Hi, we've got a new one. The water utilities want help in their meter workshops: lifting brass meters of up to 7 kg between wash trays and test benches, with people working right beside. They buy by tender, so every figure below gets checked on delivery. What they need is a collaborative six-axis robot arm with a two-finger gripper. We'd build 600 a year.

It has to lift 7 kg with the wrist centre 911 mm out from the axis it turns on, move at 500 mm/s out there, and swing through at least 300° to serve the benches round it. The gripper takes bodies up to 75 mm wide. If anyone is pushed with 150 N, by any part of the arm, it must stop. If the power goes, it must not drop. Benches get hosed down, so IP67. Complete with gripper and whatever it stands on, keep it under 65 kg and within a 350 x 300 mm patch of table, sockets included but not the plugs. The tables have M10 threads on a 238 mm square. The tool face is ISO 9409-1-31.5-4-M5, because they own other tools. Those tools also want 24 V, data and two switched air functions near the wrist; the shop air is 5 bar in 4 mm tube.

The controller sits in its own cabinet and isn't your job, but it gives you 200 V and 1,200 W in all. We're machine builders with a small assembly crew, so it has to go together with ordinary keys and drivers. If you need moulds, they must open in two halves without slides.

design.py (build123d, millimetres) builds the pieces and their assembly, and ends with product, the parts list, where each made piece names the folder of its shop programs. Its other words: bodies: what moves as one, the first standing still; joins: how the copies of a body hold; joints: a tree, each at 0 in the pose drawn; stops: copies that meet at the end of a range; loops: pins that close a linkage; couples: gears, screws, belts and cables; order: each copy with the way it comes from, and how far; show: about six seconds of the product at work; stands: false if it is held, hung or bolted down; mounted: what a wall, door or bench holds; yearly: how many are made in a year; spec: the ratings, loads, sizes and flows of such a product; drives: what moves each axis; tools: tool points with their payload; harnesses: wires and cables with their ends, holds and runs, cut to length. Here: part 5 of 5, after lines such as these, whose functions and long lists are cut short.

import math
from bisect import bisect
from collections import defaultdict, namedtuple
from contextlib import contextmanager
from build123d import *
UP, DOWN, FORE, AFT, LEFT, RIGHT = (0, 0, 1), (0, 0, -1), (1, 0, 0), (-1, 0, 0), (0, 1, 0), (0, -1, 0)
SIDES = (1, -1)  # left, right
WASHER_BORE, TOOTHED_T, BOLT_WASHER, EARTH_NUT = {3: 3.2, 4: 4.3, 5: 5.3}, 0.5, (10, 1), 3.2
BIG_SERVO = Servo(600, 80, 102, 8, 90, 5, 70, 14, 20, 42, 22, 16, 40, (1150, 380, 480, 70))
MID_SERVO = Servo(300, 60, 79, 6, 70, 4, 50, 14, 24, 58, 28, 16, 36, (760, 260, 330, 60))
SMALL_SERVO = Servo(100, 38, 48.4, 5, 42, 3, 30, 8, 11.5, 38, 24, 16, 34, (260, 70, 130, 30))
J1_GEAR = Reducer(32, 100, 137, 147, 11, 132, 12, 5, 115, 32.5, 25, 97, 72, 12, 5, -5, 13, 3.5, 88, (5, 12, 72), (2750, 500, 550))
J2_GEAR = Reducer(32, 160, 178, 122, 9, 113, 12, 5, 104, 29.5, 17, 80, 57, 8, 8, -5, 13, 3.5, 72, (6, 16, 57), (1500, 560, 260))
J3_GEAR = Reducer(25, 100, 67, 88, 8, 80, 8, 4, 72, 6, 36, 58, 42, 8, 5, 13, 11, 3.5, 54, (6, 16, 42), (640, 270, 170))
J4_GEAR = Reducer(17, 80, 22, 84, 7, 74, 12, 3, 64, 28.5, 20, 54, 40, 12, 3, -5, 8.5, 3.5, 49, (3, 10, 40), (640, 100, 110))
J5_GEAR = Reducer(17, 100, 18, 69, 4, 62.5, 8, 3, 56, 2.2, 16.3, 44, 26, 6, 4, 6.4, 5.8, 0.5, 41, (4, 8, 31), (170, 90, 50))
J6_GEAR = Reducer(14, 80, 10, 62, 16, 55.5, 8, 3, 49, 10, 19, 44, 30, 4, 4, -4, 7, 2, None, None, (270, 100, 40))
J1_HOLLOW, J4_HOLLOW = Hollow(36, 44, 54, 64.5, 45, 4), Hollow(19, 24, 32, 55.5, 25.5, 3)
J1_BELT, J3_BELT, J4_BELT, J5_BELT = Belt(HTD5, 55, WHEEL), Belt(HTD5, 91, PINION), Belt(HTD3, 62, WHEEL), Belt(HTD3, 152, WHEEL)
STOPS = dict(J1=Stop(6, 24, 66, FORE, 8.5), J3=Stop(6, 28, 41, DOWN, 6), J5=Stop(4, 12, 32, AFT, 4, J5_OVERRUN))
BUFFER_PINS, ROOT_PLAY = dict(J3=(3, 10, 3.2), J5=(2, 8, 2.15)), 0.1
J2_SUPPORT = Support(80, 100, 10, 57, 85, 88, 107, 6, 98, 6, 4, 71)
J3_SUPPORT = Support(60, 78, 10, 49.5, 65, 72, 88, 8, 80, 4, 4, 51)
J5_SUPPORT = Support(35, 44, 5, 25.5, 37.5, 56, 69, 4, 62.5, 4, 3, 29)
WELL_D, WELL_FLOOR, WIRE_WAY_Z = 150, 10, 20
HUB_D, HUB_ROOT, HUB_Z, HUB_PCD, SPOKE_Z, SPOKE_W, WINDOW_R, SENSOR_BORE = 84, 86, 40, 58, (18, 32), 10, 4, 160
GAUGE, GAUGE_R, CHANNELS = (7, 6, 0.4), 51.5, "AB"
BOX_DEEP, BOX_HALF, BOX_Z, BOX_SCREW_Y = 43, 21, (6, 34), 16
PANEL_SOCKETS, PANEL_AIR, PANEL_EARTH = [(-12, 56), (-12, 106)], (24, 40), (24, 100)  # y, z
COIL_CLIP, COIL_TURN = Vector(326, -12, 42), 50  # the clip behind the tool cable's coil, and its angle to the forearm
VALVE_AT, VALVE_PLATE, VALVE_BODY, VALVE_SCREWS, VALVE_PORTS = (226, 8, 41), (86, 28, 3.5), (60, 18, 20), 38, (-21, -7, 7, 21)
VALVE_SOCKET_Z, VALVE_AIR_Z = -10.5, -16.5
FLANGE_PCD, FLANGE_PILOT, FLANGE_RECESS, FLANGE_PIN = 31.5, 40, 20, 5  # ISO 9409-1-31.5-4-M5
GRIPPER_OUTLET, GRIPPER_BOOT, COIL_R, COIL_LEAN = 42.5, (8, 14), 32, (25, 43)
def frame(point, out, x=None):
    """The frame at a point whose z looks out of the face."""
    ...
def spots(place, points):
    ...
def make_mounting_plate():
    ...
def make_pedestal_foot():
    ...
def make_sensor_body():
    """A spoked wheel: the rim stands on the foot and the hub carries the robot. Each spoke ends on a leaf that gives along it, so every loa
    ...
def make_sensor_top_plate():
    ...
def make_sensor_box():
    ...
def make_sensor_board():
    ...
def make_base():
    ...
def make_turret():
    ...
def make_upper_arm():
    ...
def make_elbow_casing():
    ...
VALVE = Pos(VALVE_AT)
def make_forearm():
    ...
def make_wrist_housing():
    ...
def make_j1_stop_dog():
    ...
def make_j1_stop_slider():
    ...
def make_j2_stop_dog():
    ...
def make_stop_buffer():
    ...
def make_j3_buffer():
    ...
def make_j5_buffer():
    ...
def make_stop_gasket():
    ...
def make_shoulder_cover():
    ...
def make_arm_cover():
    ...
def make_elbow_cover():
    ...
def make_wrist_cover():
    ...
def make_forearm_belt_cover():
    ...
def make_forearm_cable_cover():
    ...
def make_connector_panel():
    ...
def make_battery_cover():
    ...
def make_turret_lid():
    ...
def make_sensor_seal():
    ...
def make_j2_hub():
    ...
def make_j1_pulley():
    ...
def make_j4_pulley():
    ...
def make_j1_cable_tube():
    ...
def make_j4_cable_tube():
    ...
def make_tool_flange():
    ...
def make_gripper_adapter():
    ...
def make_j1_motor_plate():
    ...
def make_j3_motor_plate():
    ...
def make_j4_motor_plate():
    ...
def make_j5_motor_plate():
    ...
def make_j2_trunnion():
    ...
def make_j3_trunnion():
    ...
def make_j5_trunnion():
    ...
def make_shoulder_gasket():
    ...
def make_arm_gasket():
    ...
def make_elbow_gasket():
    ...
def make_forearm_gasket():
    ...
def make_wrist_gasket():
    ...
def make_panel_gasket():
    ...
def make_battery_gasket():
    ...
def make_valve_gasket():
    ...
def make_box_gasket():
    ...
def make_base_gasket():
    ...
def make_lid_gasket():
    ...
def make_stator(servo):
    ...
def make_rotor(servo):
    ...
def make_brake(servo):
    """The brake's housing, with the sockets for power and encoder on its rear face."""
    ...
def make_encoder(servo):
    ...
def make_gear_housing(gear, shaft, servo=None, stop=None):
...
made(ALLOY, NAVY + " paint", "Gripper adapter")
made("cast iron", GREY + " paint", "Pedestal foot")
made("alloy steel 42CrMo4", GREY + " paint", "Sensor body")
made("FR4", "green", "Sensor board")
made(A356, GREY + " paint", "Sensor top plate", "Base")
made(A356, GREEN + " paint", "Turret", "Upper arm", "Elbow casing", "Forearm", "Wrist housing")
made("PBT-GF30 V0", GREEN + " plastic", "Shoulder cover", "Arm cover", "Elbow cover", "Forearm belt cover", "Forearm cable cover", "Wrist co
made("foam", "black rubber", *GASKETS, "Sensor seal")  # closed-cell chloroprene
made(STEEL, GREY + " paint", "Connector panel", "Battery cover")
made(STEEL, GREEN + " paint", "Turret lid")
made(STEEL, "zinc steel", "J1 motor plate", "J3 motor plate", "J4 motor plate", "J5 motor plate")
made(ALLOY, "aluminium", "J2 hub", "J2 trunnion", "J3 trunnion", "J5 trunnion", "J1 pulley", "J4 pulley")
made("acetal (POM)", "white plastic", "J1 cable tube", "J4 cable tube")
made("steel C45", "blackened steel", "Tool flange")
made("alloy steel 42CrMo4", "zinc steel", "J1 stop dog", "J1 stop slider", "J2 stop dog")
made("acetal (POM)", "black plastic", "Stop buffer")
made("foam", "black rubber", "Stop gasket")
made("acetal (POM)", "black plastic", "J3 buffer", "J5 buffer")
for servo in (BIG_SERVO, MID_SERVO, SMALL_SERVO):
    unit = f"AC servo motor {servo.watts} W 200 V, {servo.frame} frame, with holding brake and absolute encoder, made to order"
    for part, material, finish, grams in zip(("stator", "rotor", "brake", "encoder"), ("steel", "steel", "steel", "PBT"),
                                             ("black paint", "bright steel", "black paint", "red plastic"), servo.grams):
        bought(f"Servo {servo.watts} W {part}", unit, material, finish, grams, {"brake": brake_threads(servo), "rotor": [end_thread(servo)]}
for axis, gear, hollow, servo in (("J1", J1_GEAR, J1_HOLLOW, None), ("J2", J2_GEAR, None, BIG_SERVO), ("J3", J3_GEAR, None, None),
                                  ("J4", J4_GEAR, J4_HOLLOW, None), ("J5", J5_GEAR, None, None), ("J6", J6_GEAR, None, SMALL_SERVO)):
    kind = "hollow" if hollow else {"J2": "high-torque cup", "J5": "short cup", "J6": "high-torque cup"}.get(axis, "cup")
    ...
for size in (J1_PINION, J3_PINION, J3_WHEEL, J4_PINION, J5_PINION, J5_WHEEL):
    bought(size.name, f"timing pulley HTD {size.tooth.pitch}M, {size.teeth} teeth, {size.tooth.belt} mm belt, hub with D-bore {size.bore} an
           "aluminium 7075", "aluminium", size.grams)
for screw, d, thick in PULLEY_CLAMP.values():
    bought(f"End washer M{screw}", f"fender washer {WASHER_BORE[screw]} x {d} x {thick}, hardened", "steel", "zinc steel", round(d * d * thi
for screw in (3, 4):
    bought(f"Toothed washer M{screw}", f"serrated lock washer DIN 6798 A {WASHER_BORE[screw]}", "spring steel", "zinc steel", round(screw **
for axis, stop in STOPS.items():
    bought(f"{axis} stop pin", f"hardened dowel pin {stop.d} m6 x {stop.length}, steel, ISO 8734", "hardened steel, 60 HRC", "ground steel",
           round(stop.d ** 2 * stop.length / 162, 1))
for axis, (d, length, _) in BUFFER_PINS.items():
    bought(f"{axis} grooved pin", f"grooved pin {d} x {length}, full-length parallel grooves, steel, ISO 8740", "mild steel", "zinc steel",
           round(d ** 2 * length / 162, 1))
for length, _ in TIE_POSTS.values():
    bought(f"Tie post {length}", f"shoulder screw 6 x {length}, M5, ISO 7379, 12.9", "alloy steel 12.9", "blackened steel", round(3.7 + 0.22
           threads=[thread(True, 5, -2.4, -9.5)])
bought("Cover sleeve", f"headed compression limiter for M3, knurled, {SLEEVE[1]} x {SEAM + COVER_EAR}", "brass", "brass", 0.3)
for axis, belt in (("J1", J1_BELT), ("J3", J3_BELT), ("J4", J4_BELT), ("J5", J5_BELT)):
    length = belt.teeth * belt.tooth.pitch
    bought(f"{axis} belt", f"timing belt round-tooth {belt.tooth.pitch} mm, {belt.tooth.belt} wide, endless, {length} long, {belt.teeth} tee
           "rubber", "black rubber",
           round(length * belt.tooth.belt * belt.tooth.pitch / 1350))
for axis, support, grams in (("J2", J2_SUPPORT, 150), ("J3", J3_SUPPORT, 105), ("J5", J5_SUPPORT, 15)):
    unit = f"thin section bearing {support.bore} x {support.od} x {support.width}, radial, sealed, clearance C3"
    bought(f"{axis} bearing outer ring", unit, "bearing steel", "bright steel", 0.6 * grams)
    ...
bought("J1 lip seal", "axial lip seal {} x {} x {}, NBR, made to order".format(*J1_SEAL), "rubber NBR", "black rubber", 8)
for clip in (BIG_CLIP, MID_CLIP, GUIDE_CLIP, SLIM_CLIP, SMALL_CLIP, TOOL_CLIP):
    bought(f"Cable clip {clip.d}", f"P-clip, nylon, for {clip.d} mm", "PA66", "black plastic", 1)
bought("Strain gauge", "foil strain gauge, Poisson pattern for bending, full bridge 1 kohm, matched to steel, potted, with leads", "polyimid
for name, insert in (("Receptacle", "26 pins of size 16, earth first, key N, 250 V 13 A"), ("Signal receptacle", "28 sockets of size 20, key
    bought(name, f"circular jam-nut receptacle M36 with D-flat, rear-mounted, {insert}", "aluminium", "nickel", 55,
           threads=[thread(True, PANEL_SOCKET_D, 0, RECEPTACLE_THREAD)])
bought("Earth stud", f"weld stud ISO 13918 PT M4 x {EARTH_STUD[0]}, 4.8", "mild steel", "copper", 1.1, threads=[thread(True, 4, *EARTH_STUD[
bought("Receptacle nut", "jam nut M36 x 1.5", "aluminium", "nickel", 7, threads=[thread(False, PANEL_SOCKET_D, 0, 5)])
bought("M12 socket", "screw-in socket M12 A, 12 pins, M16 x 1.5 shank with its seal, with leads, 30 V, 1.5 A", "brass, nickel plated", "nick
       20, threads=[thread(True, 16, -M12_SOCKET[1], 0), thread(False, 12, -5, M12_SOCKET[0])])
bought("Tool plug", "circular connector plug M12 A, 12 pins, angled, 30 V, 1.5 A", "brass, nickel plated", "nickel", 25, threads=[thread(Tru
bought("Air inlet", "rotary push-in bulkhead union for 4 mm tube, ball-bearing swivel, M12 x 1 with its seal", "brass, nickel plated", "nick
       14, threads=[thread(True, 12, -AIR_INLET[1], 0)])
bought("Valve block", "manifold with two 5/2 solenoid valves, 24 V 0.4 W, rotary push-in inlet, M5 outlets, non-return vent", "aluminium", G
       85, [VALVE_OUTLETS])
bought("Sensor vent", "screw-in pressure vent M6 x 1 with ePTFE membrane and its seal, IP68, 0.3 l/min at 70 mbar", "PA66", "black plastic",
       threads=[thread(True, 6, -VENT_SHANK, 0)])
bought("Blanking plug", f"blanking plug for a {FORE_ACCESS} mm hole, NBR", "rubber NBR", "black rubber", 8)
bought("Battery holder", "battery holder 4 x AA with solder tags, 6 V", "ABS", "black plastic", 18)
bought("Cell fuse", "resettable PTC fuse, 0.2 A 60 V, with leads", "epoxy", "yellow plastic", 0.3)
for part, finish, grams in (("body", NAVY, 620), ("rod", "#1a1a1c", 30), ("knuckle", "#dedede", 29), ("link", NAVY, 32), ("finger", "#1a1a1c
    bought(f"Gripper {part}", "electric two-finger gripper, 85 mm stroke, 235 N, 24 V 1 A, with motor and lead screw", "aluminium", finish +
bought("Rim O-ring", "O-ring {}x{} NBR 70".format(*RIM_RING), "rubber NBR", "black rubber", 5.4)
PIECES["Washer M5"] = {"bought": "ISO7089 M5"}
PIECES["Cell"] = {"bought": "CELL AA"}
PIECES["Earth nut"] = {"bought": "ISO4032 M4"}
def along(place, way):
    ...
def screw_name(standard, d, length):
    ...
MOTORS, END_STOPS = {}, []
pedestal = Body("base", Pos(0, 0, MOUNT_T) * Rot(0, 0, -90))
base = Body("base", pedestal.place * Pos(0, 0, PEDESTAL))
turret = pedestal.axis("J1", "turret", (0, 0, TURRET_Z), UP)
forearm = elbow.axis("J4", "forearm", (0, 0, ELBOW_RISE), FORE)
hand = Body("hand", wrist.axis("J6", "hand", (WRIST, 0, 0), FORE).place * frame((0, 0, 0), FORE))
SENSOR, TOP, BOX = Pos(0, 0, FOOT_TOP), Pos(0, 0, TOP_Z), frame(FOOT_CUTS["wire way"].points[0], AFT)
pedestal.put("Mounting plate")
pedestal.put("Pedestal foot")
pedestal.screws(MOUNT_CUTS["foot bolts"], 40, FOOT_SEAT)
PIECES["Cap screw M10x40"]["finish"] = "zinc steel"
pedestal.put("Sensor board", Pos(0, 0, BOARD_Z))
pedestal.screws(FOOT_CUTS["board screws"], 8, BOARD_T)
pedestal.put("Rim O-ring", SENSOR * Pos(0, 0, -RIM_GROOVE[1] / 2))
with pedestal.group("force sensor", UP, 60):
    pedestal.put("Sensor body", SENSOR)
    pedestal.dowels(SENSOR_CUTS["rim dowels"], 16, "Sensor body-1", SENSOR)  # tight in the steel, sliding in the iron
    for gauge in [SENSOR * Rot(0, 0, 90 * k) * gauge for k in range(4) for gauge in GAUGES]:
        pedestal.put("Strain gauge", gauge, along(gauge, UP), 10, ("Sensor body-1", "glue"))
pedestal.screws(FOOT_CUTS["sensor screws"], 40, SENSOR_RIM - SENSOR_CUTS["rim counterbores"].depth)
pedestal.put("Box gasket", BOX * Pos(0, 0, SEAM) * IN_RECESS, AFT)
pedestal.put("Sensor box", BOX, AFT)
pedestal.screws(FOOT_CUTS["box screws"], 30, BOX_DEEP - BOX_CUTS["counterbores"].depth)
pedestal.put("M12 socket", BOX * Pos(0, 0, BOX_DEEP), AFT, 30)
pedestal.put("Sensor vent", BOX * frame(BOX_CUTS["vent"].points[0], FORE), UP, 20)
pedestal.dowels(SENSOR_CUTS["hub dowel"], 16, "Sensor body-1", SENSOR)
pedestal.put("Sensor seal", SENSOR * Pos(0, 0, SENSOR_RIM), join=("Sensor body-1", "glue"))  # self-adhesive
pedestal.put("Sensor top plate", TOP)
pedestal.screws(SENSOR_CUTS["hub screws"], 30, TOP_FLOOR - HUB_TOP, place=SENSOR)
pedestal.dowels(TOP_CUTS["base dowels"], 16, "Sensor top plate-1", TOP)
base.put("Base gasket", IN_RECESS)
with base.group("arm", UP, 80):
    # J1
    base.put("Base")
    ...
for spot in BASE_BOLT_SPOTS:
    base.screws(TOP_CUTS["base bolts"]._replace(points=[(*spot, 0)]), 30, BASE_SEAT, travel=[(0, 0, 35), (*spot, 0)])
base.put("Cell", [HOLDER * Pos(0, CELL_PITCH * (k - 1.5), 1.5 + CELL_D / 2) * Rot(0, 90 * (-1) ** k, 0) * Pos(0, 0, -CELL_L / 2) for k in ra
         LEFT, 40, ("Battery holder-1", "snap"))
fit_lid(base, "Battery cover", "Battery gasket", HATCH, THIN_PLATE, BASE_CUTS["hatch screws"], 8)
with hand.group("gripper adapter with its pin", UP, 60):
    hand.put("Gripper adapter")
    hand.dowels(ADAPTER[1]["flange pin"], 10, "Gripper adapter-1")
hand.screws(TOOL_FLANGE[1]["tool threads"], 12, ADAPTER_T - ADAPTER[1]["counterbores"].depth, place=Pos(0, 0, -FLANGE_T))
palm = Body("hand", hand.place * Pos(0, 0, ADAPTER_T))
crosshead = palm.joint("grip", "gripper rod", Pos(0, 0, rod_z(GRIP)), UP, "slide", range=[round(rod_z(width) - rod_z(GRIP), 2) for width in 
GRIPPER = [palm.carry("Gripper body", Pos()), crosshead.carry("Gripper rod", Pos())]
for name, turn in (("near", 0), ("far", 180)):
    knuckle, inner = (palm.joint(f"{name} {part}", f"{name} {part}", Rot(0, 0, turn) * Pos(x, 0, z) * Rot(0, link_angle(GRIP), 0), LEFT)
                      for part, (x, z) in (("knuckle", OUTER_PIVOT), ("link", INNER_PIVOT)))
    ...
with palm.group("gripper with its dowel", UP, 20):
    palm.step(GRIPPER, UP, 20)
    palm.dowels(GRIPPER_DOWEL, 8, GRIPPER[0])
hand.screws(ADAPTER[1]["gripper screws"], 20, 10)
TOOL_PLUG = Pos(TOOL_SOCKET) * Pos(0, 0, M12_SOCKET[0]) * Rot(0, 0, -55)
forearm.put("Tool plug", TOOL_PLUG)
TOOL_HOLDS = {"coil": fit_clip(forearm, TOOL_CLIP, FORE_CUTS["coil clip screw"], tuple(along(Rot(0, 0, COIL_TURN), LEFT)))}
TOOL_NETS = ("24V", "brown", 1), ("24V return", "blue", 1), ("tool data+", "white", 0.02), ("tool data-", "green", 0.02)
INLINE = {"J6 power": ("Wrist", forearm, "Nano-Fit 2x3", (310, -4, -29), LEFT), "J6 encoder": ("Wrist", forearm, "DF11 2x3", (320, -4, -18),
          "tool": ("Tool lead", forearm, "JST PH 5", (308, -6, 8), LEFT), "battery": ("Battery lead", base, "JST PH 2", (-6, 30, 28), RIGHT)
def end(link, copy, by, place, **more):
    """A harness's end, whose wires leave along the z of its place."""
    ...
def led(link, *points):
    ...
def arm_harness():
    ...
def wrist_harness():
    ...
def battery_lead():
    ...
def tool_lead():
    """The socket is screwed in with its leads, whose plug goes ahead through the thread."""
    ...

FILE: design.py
def spoke_harness(k, channel):
    """A channel's two bridges on one spoke: V reads its vertical bending and H its horizontal."""
    n = CHANNELS.index(channel)
    s, place, ends, wires = SIDES[n], SENSOR * Rot(0, 0, 90 * k), {}, []
    ends["board"] = {"board": "Sensor board-1", "ref": f"J{4 * n + k + 1}", "keyed": f"label {k + 1}{channel}"}
    tabs = {"V": frame((GAUGE_R, s * GAUGE[1] / 2, SPOKE_Z[1 - n] + s * 0.5), (0, s, 0)),
            "H": frame((GAUGE_R, s * (SPOKE_W / 2 + 0.5), (sum(SPOKE_Z) - GAUGE[1]) / 2), DOWN)}
    for m, (name, tab) in enumerate(tabs.items()):
        ends[name] = end(pedestal, f"Strain gauge-{4 * k + 2 * n + m + 1}", "lead", place * tab, row=pedestal.way(along(place, FORE)), pitch=1)
        nets = (f"+5V_{channel}", "red"), (f"{name}{k}{channel}_P", "green"), (f"{name}{k}{channel}_N", "white"), ("GND", "black")
        wires += [[net, f"{name}.{pin}", f"board.{4 * m + pin}", f"AWG30 {colour} PTFE", 0.005] for pin, (net, colour) in enumerate(nets, 1)]
    return {"name": f"Spoke {k + 1}{channel}", "after": "@force sensor", "ends": ends, "runs": [["V", (75, 60)[n], "board"], ["H", 55, "board"]], "wires": wires}


def sensor_harness():
    nets = ("+9V", "brown"), ("GND", "blue"), ("DATA_A+", "white"), ("DATA_A-", "green"), ("DATA_B+", "pink"), ("DATA_B-", "yellow")
    return {"name": "Sensor lead", "after": "M12 socket-1",
            "ends": {"socket": end(pedestal, "M12 socket-1", "lead", BOX * frame((0, 0, BOX_DEEP - M12_SOCKET[1]), DOWN), pitch=1.5),
                     "board": {"board": "Sensor board-1", "ref": "J9"}},
            "runs": [{"via": ["socket", 125, *led(pedestal, (-80, 0, WIRE_WAY_Z + 2), (-60, 0, 34)), "board"], "cover": "twisted"}],
            "wires": [[net, f"socket.{pin}", f"board.{pin}", f"AWG26 {colour} PTFE", 0.2] for pin, (net, colour) in enumerate(nets, 1)]}


def tool_harness():
    """The first turn is clipped to the forearm, and takes every pull off the plug. The second is heat-set, as in a retractile cord:
    it gives what J5 and J6 draw, and takes it back, away from the fingers."""
    coil = Pos(COIL_CLIP) * Rot(0, 0, COIL_TURN + 90) * Pos(clip_eye(TOOL_CLIP)) * Rot(0, 0, -COIL_LEAN[0]) * Rot(0, -COIL_LEAN[1], 0)
    turns = led(forearm, *spots(coil, [(0.8 * k, COIL_R * math.sin(k * math.pi / 4), COIL_R * (1 - math.cos(k * math.pi / 4))) for k in range(-4, 11)]))
    return {"name": "Tool cable", "holds": TOOL_HOLDS,
            "ends": {"plug": end(forearm, "M12 socket-2", "M12 12", TOOL_PLUG * frame((M12_PLUG[1], 0, M12_PLUG[0]), FORE), drawn="Tool plug-1"),
                     "gripper": end(palm, GRIPPER[0], "lead", frame((GRIPPER_OUTLET, 0, GRIPPER_BOOT[0]), DOWN))},
            "runs": [["plug", 148, *turns[:4], "coil"],
                     ["coil", 575, *turns[5:], *led(forearm, (358, -58, 94), (405, -52, 100), (437, -23, 96), (455, 5, 72), (466, 17, 36)), "gripper"]],
            "cables": [{"kind": "4x0.08 twisted pair robot cable, PUR, black", "d": 3.2, "from": "plug", "to": "gripper",
                        "cores": [[net, str(pin), str(pin), colour, amps] for pin, (net, colour, amps) in enumerate(TOOL_NETS, 1)]}]}


HARNESSES = [arm_harness(), wrist_harness(), battery_lead(), tool_lead(), *[spoke_harness(k, c) for k in range(4) for c in CHANNELS], sensor_harness(), tool_harness()]


def copies(name, shape):
    return [place * shape for place in PLACES[name]]


def screws(standard, d, length):
    return copies(screw_name(standard, d, length), make_screw(standard, d, length))


if __name__ == "__main__":
    assembly = Compound(children=[
        *copies("Mounting plate", make_mounting_plate()),  # Mounting plate
        *copies("Pedestal foot", make_pedestal_foot()),  # Pedestal foot
        *copies("Sensor board", make_sensor_board()),  # Sensor board
        *copies("Rim O-ring", make_rim_o_ring()),  # Rim O-ring
        *copies("Sensor body", make_sensor_body()),  # Sensor body
        *copies("Dowel 6x16", make_dowel(6, 16)),  # Dowel 6x16
        *copies("Strain gauge", make_strain_gauge()),  # Strain gauge
        *copies("Box gasket", make_box_gasket()),  # Box gasket
        *copies("Sensor box", make_sensor_box()),  # Sensor box
        *copies("M12 socket", make_m12_socket()),  # M12 socket
        *copies("Sensor vent", make_sensor_vent()),  # Sensor vent
        *copies("Sensor seal", make_sensor_seal()),  # Sensor seal
        *copies("Sensor top plate", make_sensor_top_plate()),  # Sensor top plate
        *copies("Base gasket", make_base_gasket()),  # Base gasket
        *copies("Base", make_base()),  # Base
        *copies("J1 stop pin", make_dowel(*STOPS["J1"][:2])),  # J1 stop pin
        *copies("J1 reducer housing", make_gear_housing(J1_GEAR, J1_HOLLOW.shaft, stop="J1")),  # J1 reducer housing
        *copies("J1 reducer output", make_gear_output(J1_GEAR, J1_HOLLOW)),  # J1 reducer output
        *copies("J1 wave generator", make_wave_generator(J1_GEAR, J1_HOLLOW)),  # J1 wave generator
        *copies("O-ring 112x1.5", make_o_ring(J1_GEAR.body)),  # O-ring 112x1.5
        *copies("J1 pulley", make_j1_pulley()),  # J1 pulley
        *copies("Dowel 5x12", make_dowel(5, 12)),  # Dowel 5x12
        *copies("O-ring 85x1.5", make_o_ring(J1_GEAR.seal)),  # O-ring 85x1.5
        *copies("J1 stop dog", make_j1_stop_dog()),  # J1 stop dog
        *copies("J1 lip seal", make_base_seal()),  # J1 lip seal
        *copies("J1 motor plate", make_j1_motor_plate()),  # J1 motor plate
        *copies("Servo 600 W stator", make_stator(BIG_SERVO)),  # Servo 600 W stator
        *copies("Servo 600 W rotor", make_rotor(BIG_SERVO)),  # Servo 600 W rotor
        *copies("Servo 600 W brake", make_brake(BIG_SERVO)),  # Servo 600 W brake
        *copies("Servo 600 W encoder", make_encoder(BIG_SERVO)),  # Servo 600 W encoder
        *copies("One-flange pulley 5M 24", make_pulley(J1_PINION)),  # One-flange pulley 5M 24
        *copies("End washer M4", make_end_washer(BIG_SERVO.shaft)),  # End washer M4
        *copies("J1 belt", make_belt(J1_BELT)),  # J1 belt
        *copies("Cable clip 10", make_clip(BIG_CLIP)),  # Cable clip 10
        *copies("Toothed washer M4", make_toothed_washer(4)),  # Toothed washer M4
        *copies("Battery holder", make_battery_holder()),  # Battery holder
        *copies("Cell fuse", make_cell_fuse()),  # Cell fuse
        *copies("Turret", make_turret()),  # Turret
        *copies("J1 cable tube", make_j1_cable_tube()),  # J1 cable tube
        *copies("J1 stop slider", make_j1_stop_slider()),  # J1 stop slider
        *copies("Stop buffer", make_stop_buffer()),  # Stop buffer
        *copies("Lid gasket", make_lid_gasket()),  # Lid gasket
        *copies("Turret lid", make_turret_lid()),  # Turret lid
        *copies("Upper arm", make_upper_arm()),  # Upper arm
        *copies("J2 reducer housing", make_gear_housing(J2_GEAR, BIG_SERVO.shaft, BIG_SERVO)),  # J2 reducer housing
        *copies("J2 reducer output", make_gear_output(J2_GEAR)),  # J2 reducer output
        *copies("J2 wave generator", make_wave_generator(J2_GEAR, servo=BIG_SERVO)),  # J2 wave generator
        *copies("O-ring 101x1.5", make_o_ring(J2_GEAR.body)),  # O-ring 101x1.5
        *copies("Tie post 25", make_tie_post(25)),  # Tie post 25
        *copies("J2 bearing outer ring", make_bearing_ring(J2_SUPPORT, True)),  # J2 bearing outer ring
        *copies("J2 bearing inner ring", make_bearing_ring(J2_SUPPORT, False)),  # J2 bearing inner ring
        *copies("J2 lip seal", make_lip_seal(J2_SUPPORT)),  # J2 lip seal
        *copies("J2 hub", make_j2_hub()),  # J2 hub
        *copies("J2 trunnion", make_j2_trunnion()),  # J2 trunnion
        *copies("Stop gasket", make_stop_gasket()),  # Stop gasket
        *copies("J2 stop dog", make_j2_stop_dog()),  # J2 stop dog
        *copies("Elbow casing", make_elbow_casing()),  # Elbow casing
        *copies("J3 bearing outer ring", make_bearing_ring(J3_SUPPORT, True)),  # J3 bearing outer ring
        *copies("J3 bearing inner ring", make_bearing_ring(J3_SUPPORT, False)),  # J3 bearing inner ring
        *copies("J3 lip seal", make_lip_seal(J3_SUPPORT)),  # J3 lip seal
        *copies("J3 grooved pin", make_grooved_pin(*BUFFER_PINS["J3"])),  # J3 grooved pin
        *copies("J3 buffer", make_j3_buffer()),  # J3 buffer
        *copies("J3 stop pin", make_dowel(*STOPS["J3"][:2])),  # J3 stop pin
        *copies("J3 reducer housing", make_gear_housing(J3_GEAR, MID_SERVO.shaft, stop="J3")),  # J3 reducer housing
        *copies("J3 reducer output", make_gear_output(J3_GEAR)),  # J3 reducer output
        *copies("J3 wave generator", make_wave_generator(J3_GEAR, pulley=J3_WHEEL)),  # J3 wave generator
        *copies("O-ring 69x1.5", make_o_ring(J3_GEAR.body)),  # O-ring 69x1.5
        *copies("O-ring 51x1.5", make_o_ring(J3_GEAR.seal)),  # O-ring 51x1.5
        *copies("Plain pulley 5M 24", make_pulley(J3_WHEEL)),  # Plain pulley 5M 24
        *copies("Washer M5", make_washer(WASHER_BORE[5], *BOLT_WASHER)),  # Washer M5
        *copies("J3 trunnion", make_j3_trunnion()),  # J3 trunnion
        *copies("J3 motor plate", make_j3_motor_plate()),  # J3 motor plate
        *copies("Servo 300 W stator", make_stator(MID_SERVO)),  # Servo 300 W stator
        *copies("Servo 300 W rotor", make_rotor(MID_SERVO)),  # Servo 300 W rotor
        *copies("Servo 300 W brake", make_brake(MID_SERVO)),  # Servo 300 W brake
        *copies("Servo 300 W encoder", make_encoder(MID_SERVO)),  # Servo 300 W encoder
        *copies("Pulley 5M 24", make_pulley(J3_PINION)),  # Pulley 5M 24
        *copies("J3 belt", make_belt(J3_BELT)),  # J3 belt
        *copies("Tie post 30", make_tie_post(30)),  # Tie post 30
        *copies("Cable clip 9", make_clip(MID_CLIP)),  # Cable clip 9
        *copies("Cable clip 8", make_clip(GUIDE_CLIP)),  # Cable clip 8
        *copies("Cable clip 6", make_clip(SLIM_CLIP)),  # Cable clip 6
        *copies("J4 reducer housing", make_gear_housing(J4_GEAR, J4_HOLLOW.shaft)),  # J4 reducer housing
        *copies("J4 reducer output", make_gear_output(J4_GEAR, J4_HOLLOW)),  # J4 reducer output
        *copies("J4 wave generator", make_wave_generator(J4_GEAR, J4_HOLLOW)),  # J4 wave generator
        *copies("O-ring 61x1.5", make_o_ring(J4_GEAR.body)),  # O-ring 61x1.5
        *copies("J4 pulley", make_j4_pulley()),  # J4 pulley
        *copies("Dowel 3x10", make_dowel(3, 10)),  # Dowel 3x10
        *copies("J4 motor plate", make_j4_motor_plate()),  # J4 motor plate
        *copies("Servo 100 W stator", make_stator(SMALL_SERVO)),  # Servo 100 W stator
        *copies("Servo 100 W rotor", make_rotor(SMALL_SERVO)),  # Servo 100 W rotor
        *copies("Servo 100 W brake", make_brake(SMALL_SERVO)),  # Servo 100 W brake
        *copies("Servo 100 W encoder", make_encoder(SMALL_SERVO)),  # Servo 100 W encoder
        *copies("One-flange pulley 3M 24", make_pulley(J4_PINION)),  # One-flange pulley 3M 24
        *copies("End washer M3", make_end_washer(SMALL_SERVO.shaft)),  # End washer M3
        *copies("J4 belt", make_belt(J4_BELT)),  # J4 belt
        *copies("Forearm", make_forearm()),  # Forearm
        *copies("J4 cable tube", make_j4_cable_tube()),  # J4 cable tube
        *copies("Blanking plug", make_blanking_plug()),  # Blanking plug
        *copies("Wrist housing", make_wrist_housing()),  # Wrist housing
        *copies("J5 bearing outer ring", make_bearing_ring(J5_SUPPORT, True)),  # J5 bearing outer ring
        *copies("J5 bearing inner ring", make_bearing_ring(J5_SUPPORT, False)),  # J5 bearing inner ring
        *copies("J5 lip seal", make_face_seal()),  # J5 lip seal
        *copies("J5 grooved pin", make_grooved_pin(*BUFFER_PINS["J5"])),  # J5 grooved pin
        *copies("J5 buffer", make_j5_buffer()),  # J5 buffer
        *copies("J5 stop pin", make_dowel(*STOPS["J5"][:2])),  # J5 stop pin
        *copies("J5 reducer housing", make_gear_housing(J5_GEAR, SMALL_SERVO.shaft, stop="J5")),  # J5 reducer housing
        *copies("J5 reducer output", make_gear_output(J5_GEAR)),  # J5 reducer output
        *copies("J5 wave generator", make_wave_generator(J5_GEAR, pulley=J5_WHEEL)),  # J5 wave generator
        *copies("O-ring 53x1.5", make_o_ring(J5_GEAR.body)),  # O-ring 53x1.5
        *copies("Plain pulley 3M 40", make_pulley(J5_WHEEL)),  # Plain pulley 3M 40
        *copies("Dowel 4x8", make_dowel(4, 8)),  # Dowel 4x8
        *copies("O-ring 38x1.5", make_o_ring(J5_GEAR.seal)),  # O-ring 38x1.5
        *copies("J5 trunnion", make_j5_trunnion()),  # J5 trunnion
        *copies("Cable clip 3.5", make_clip(SMALL_CLIP)),  # Cable clip 3.5
        *copies("J5 motor plate", make_j5_motor_plate()),  # J5 motor plate
        *copies("Pulley 3M 24", make_pulley(J5_PINION)),  # Pulley 3M 24
        *copies("J5 belt", make_belt(J5_BELT)),  # J5 belt
        *copies("Valve gasket", make_valve_gasket()),  # Valve gasket
        *copies("Valve block", make_valve_block()),  # Valve block
        *copies("J6 reducer housing", make_gear_housing(J6_GEAR, SMALL_SERVO.shaft, SMALL_SERVO)),  # J6 reducer housing
        *copies("J6 reducer output", make_gear_output(J6_GEAR)),  # J6 reducer output
        *copies("J6 wave generator", make_wave_generator(J6_GEAR, servo=SMALL_SERVO)),  # J6 wave generator
        *copies("O-ring 46x1.5", make_o_ring(J6_GEAR.body)),  # O-ring 46x1.5
        *copies("Toothed washer M3", make_toothed_washer(3)),  # Toothed washer M3
        *copies("Tool flange", make_tool_flange()),  # Tool flange
        *copies("Panel gasket", make_panel_gasket()),  # Panel gasket
        *copies("Connector panel", make_connector_panel()),  # Connector panel
        *copies("Receptacle", make_receptacle(*POWER_INSERT)),  # Receptacle
        *copies("Signal receptacle", make_receptacle(*SIGNAL_INSERT)),  # Signal receptacle
        *copies("Receptacle nut", make_receptacle_nut()),  # Receptacle nut
        *copies("Air inlet", make_air_inlet()),  # Air inlet
        *copies("Earth stud", make_earth_stud()),  # Earth stud
        *copies("Earth nut", make_earth_nut()),  # Earth nut
        *copies("Shoulder gasket", make_shoulder_gasket()),  # Shoulder gasket
        *copies("Shoulder cover", make_shoulder_cover()),  # Shoulder cover
        *copies("Cover sleeve", make_cover_sleeve()),  # Cover sleeve
        *copies("Arm gasket", make_arm_gasket()),  # Arm gasket
        *copies("Arm cover", make_arm_cover()),  # Arm cover
        *copies("Forearm gasket", make_forearm_gasket()),  # Forearm gasket
        *copies("Forearm belt cover", make_forearm_belt_cover()),  # Forearm belt cover
        *copies("Forearm cable cover", make_forearm_cable_cover()),  # Forearm cable cover
        *copies("Elbow gasket", make_elbow_gasket()),  # Elbow gasket
        *copies("Elbow cover", make_elbow_cover()),  # Elbow cover
        *copies("Wrist gasket", make_wrist_gasket()),  # Wrist gasket
        *copies("Wrist cover", make_wrist_cover()),  # Wrist cover
        *copies("Cell", make_cell()),  # Cell
        *copies("Battery gasket", make_battery_gasket()),  # Battery gasket
        *copies("Battery cover", make_battery_cover()),  # Battery cover
        *copies("Gripper adapter", make_gripper_adapter()),  # Gripper adapter
        *copies("Dowel 5x10", make_dowel(5, 10)),  # Dowel 5x10
        *copies("Gripper body", make_gripper_body()),  # Gripper body
        *copies("Gripper rod", make_gripper_rod()),  # Gripper rod
        *copies("Gripper knuckle", make_gripper_knuckle()),  # Gripper knuckle
        *copies("Gripper link", make_gripper_link()),  # Gripper link
        *copies("Gripper finger", make_gripper_finger()),  # Gripper finger
        *copies("Tool plug", make_m12_plug()),  # Tool plug
        *copies("Cable clip 3", make_clip(TOOL_CLIP)),  # Cable clip 3
        *screws("ISO10642", 4, 8),  # Countersunk screw M4x8
        *screws("ISO4026", 4, 5),  # Set screw M4x5
        *screws("ISO4026", 5, 5),  # Set screw M5x5
        *screws("ISO4026", 8, 8),  # Set screw M8x8
        *screws("ISO4026", 10, 10),  # Set screw M10x10
        *screws("ISO4762", 3, 8),  # Cap screw M3x8
        *screws("ISO4762", 3, 10),  # Cap screw M3x10
        *screws("ISO4762", 3, 12),  # Cap screw M3x12
        *screws("ISO4762", 3, 25),  # Cap screw M3x25
        *screws("ISO4762", 4, 10),  # Cap screw M4x10
        *screws("ISO4762", 4, 12),  # Cap screw M4x12
        *screws("ISO4762", 4, 14),  # Cap screw M4x14
        *screws("ISO4762", 4, 16),  # Cap screw M4x16
        *screws("ISO4762", 4, 30),  # Cap screw M4x30
        *screws("ISO4762", 5, 12),  # Cap screw M5x12
        *screws("ISO4762", 5, 14),  # Cap screw M5x14
        *screws("ISO4762", 5, 16),  # Cap screw M5x16
        *screws("ISO4762", 5, 20),  # Cap screw M5x20
        *screws("ISO4762", 5, 25),  # Cap screw M5x25
        *screws("ISO4762", 8, 20),  # Cap screw M8x20
        *screws("ISO4762", 8, 40),  # Cap screw M8x40
        *screws("ISO4762", 10, 30),  # Cap screw M10x30
        *screws("ISO4762", 10, 40),  # Cap screw M10x40
        *screws("ISO7380", 3, 6),  # Button screw M3x6
        *screws("ISO7380", 3, 8),  # Button screw M3x8
        *screws("ISO7380", 3, 16),  # Button screw M3x16
        *screws("ISO7380", 4, 6),  # Button screw M4x6
        *screws("ISO7380", 4, 8),  # Button screw M4x8
        *screws("ISO7380", 5, 16),  # Button screw M5x16
    ])

product = {
    "name": "Six-axis collaborative robot arm, 7 kg at 911 mm",
    "yearly": 600,
    "pieces": PIECES,
    "bodies": BODIES,
    "joins": JOINS,
    "joints": JOINTS,
    "stops": END_STOPS,
    "couples": COUPLES,
    "loops": LOOPS,
    # rated: the lesser of the reducer's rating and the motor's torque x belt x reducer x 0.72
    "drives": [*[{"joint": axis, "by": MOTORS[axis][3][:2], "rated": rated, "peak": peak, "speed": speed, "brake": True}
                 for axis, rated, peak, speed in (("J1", 137, 333, 120), ("J2", 178, 333, 120), ("J3", 67, 157, 150),
                                                  ("J4", 22, 43, 180), ("J5", 18, 37, 180), ("J6", 10, 30, 300))],
               {"joint": "grip", "by": GRIPPER[:2], "rated": 800, "peak": 1550, "speed": 22, "brake": True}],
    "tools": [{"on": "Tool flange-1", "at": hand.point((0, 0, 0)), "payload_kg": 7}],
    "harnesses": HARNESSES,
    "order": BENCHES[0],
    "show": [{"move": {"grip": 9}, "seconds": 0.5},
             {"move": {"J2": 3, "J3": -3, "grip": 0}, "seconds": 0.7},
             {"move": {"J1": 35, "J2": -62, "J3": -15, "J4": 70, "J5": 20, "J6": -40}, "seconds": 1.5},
             {"move": {"J1": 95, "J2": -8, "J3": 12, "J4": 0, "J5": -5, "J6": 70}, "seconds": 1.5},
             {"move": {"grip": 9}, "seconds": 0.5},
             {"move": {"J1": 40, "J2": -30, "J3": -10, "J4": -30, "J5": 35, "J6": 30, "grip": 0}, "seconds": 0.9},
             {"move": {"J1": 0, "J2": 0, "J3": 0, "J4": 0, "J5": 0, "J6": 0}, "seconds": 0.9}],
    "stands": False,
    "mounted": ["Mounting plate-1"],  # by four M10 bolts that belong to the table
    "spec": {"grams": 55000 + 2750 + 1000,  # the robot, its mounting plate and its gripper
             "volts": 200, "watts": 1200, "ip": 67,
             # the payload's weight with the 150 N push at which it stops, from above and from the side
             "loads": [{"on": "Tool flange-1", "newtons": 69 + 150, "way": way, "at": hand.point((0, 0, 0))} for way in (list(DOWN), turret.way(LEFT))],
             "flows": [{"of": "air", "bar": 5, "bore": 2.5, "in": base.point(spots(PANEL_FACE, [(*PANEL_AIR[::-1], AIR_INLET[0] - 2)])[0]),
                        "out": forearm.point(spots(VALVE, [(VALVE_BODY[0] / 2 - 5, 0, VALVE_AIR_Z)])[0])}],
             "mates": [["Tool flange-1", f"PCD {FLANGE_PCD}"]]},
}
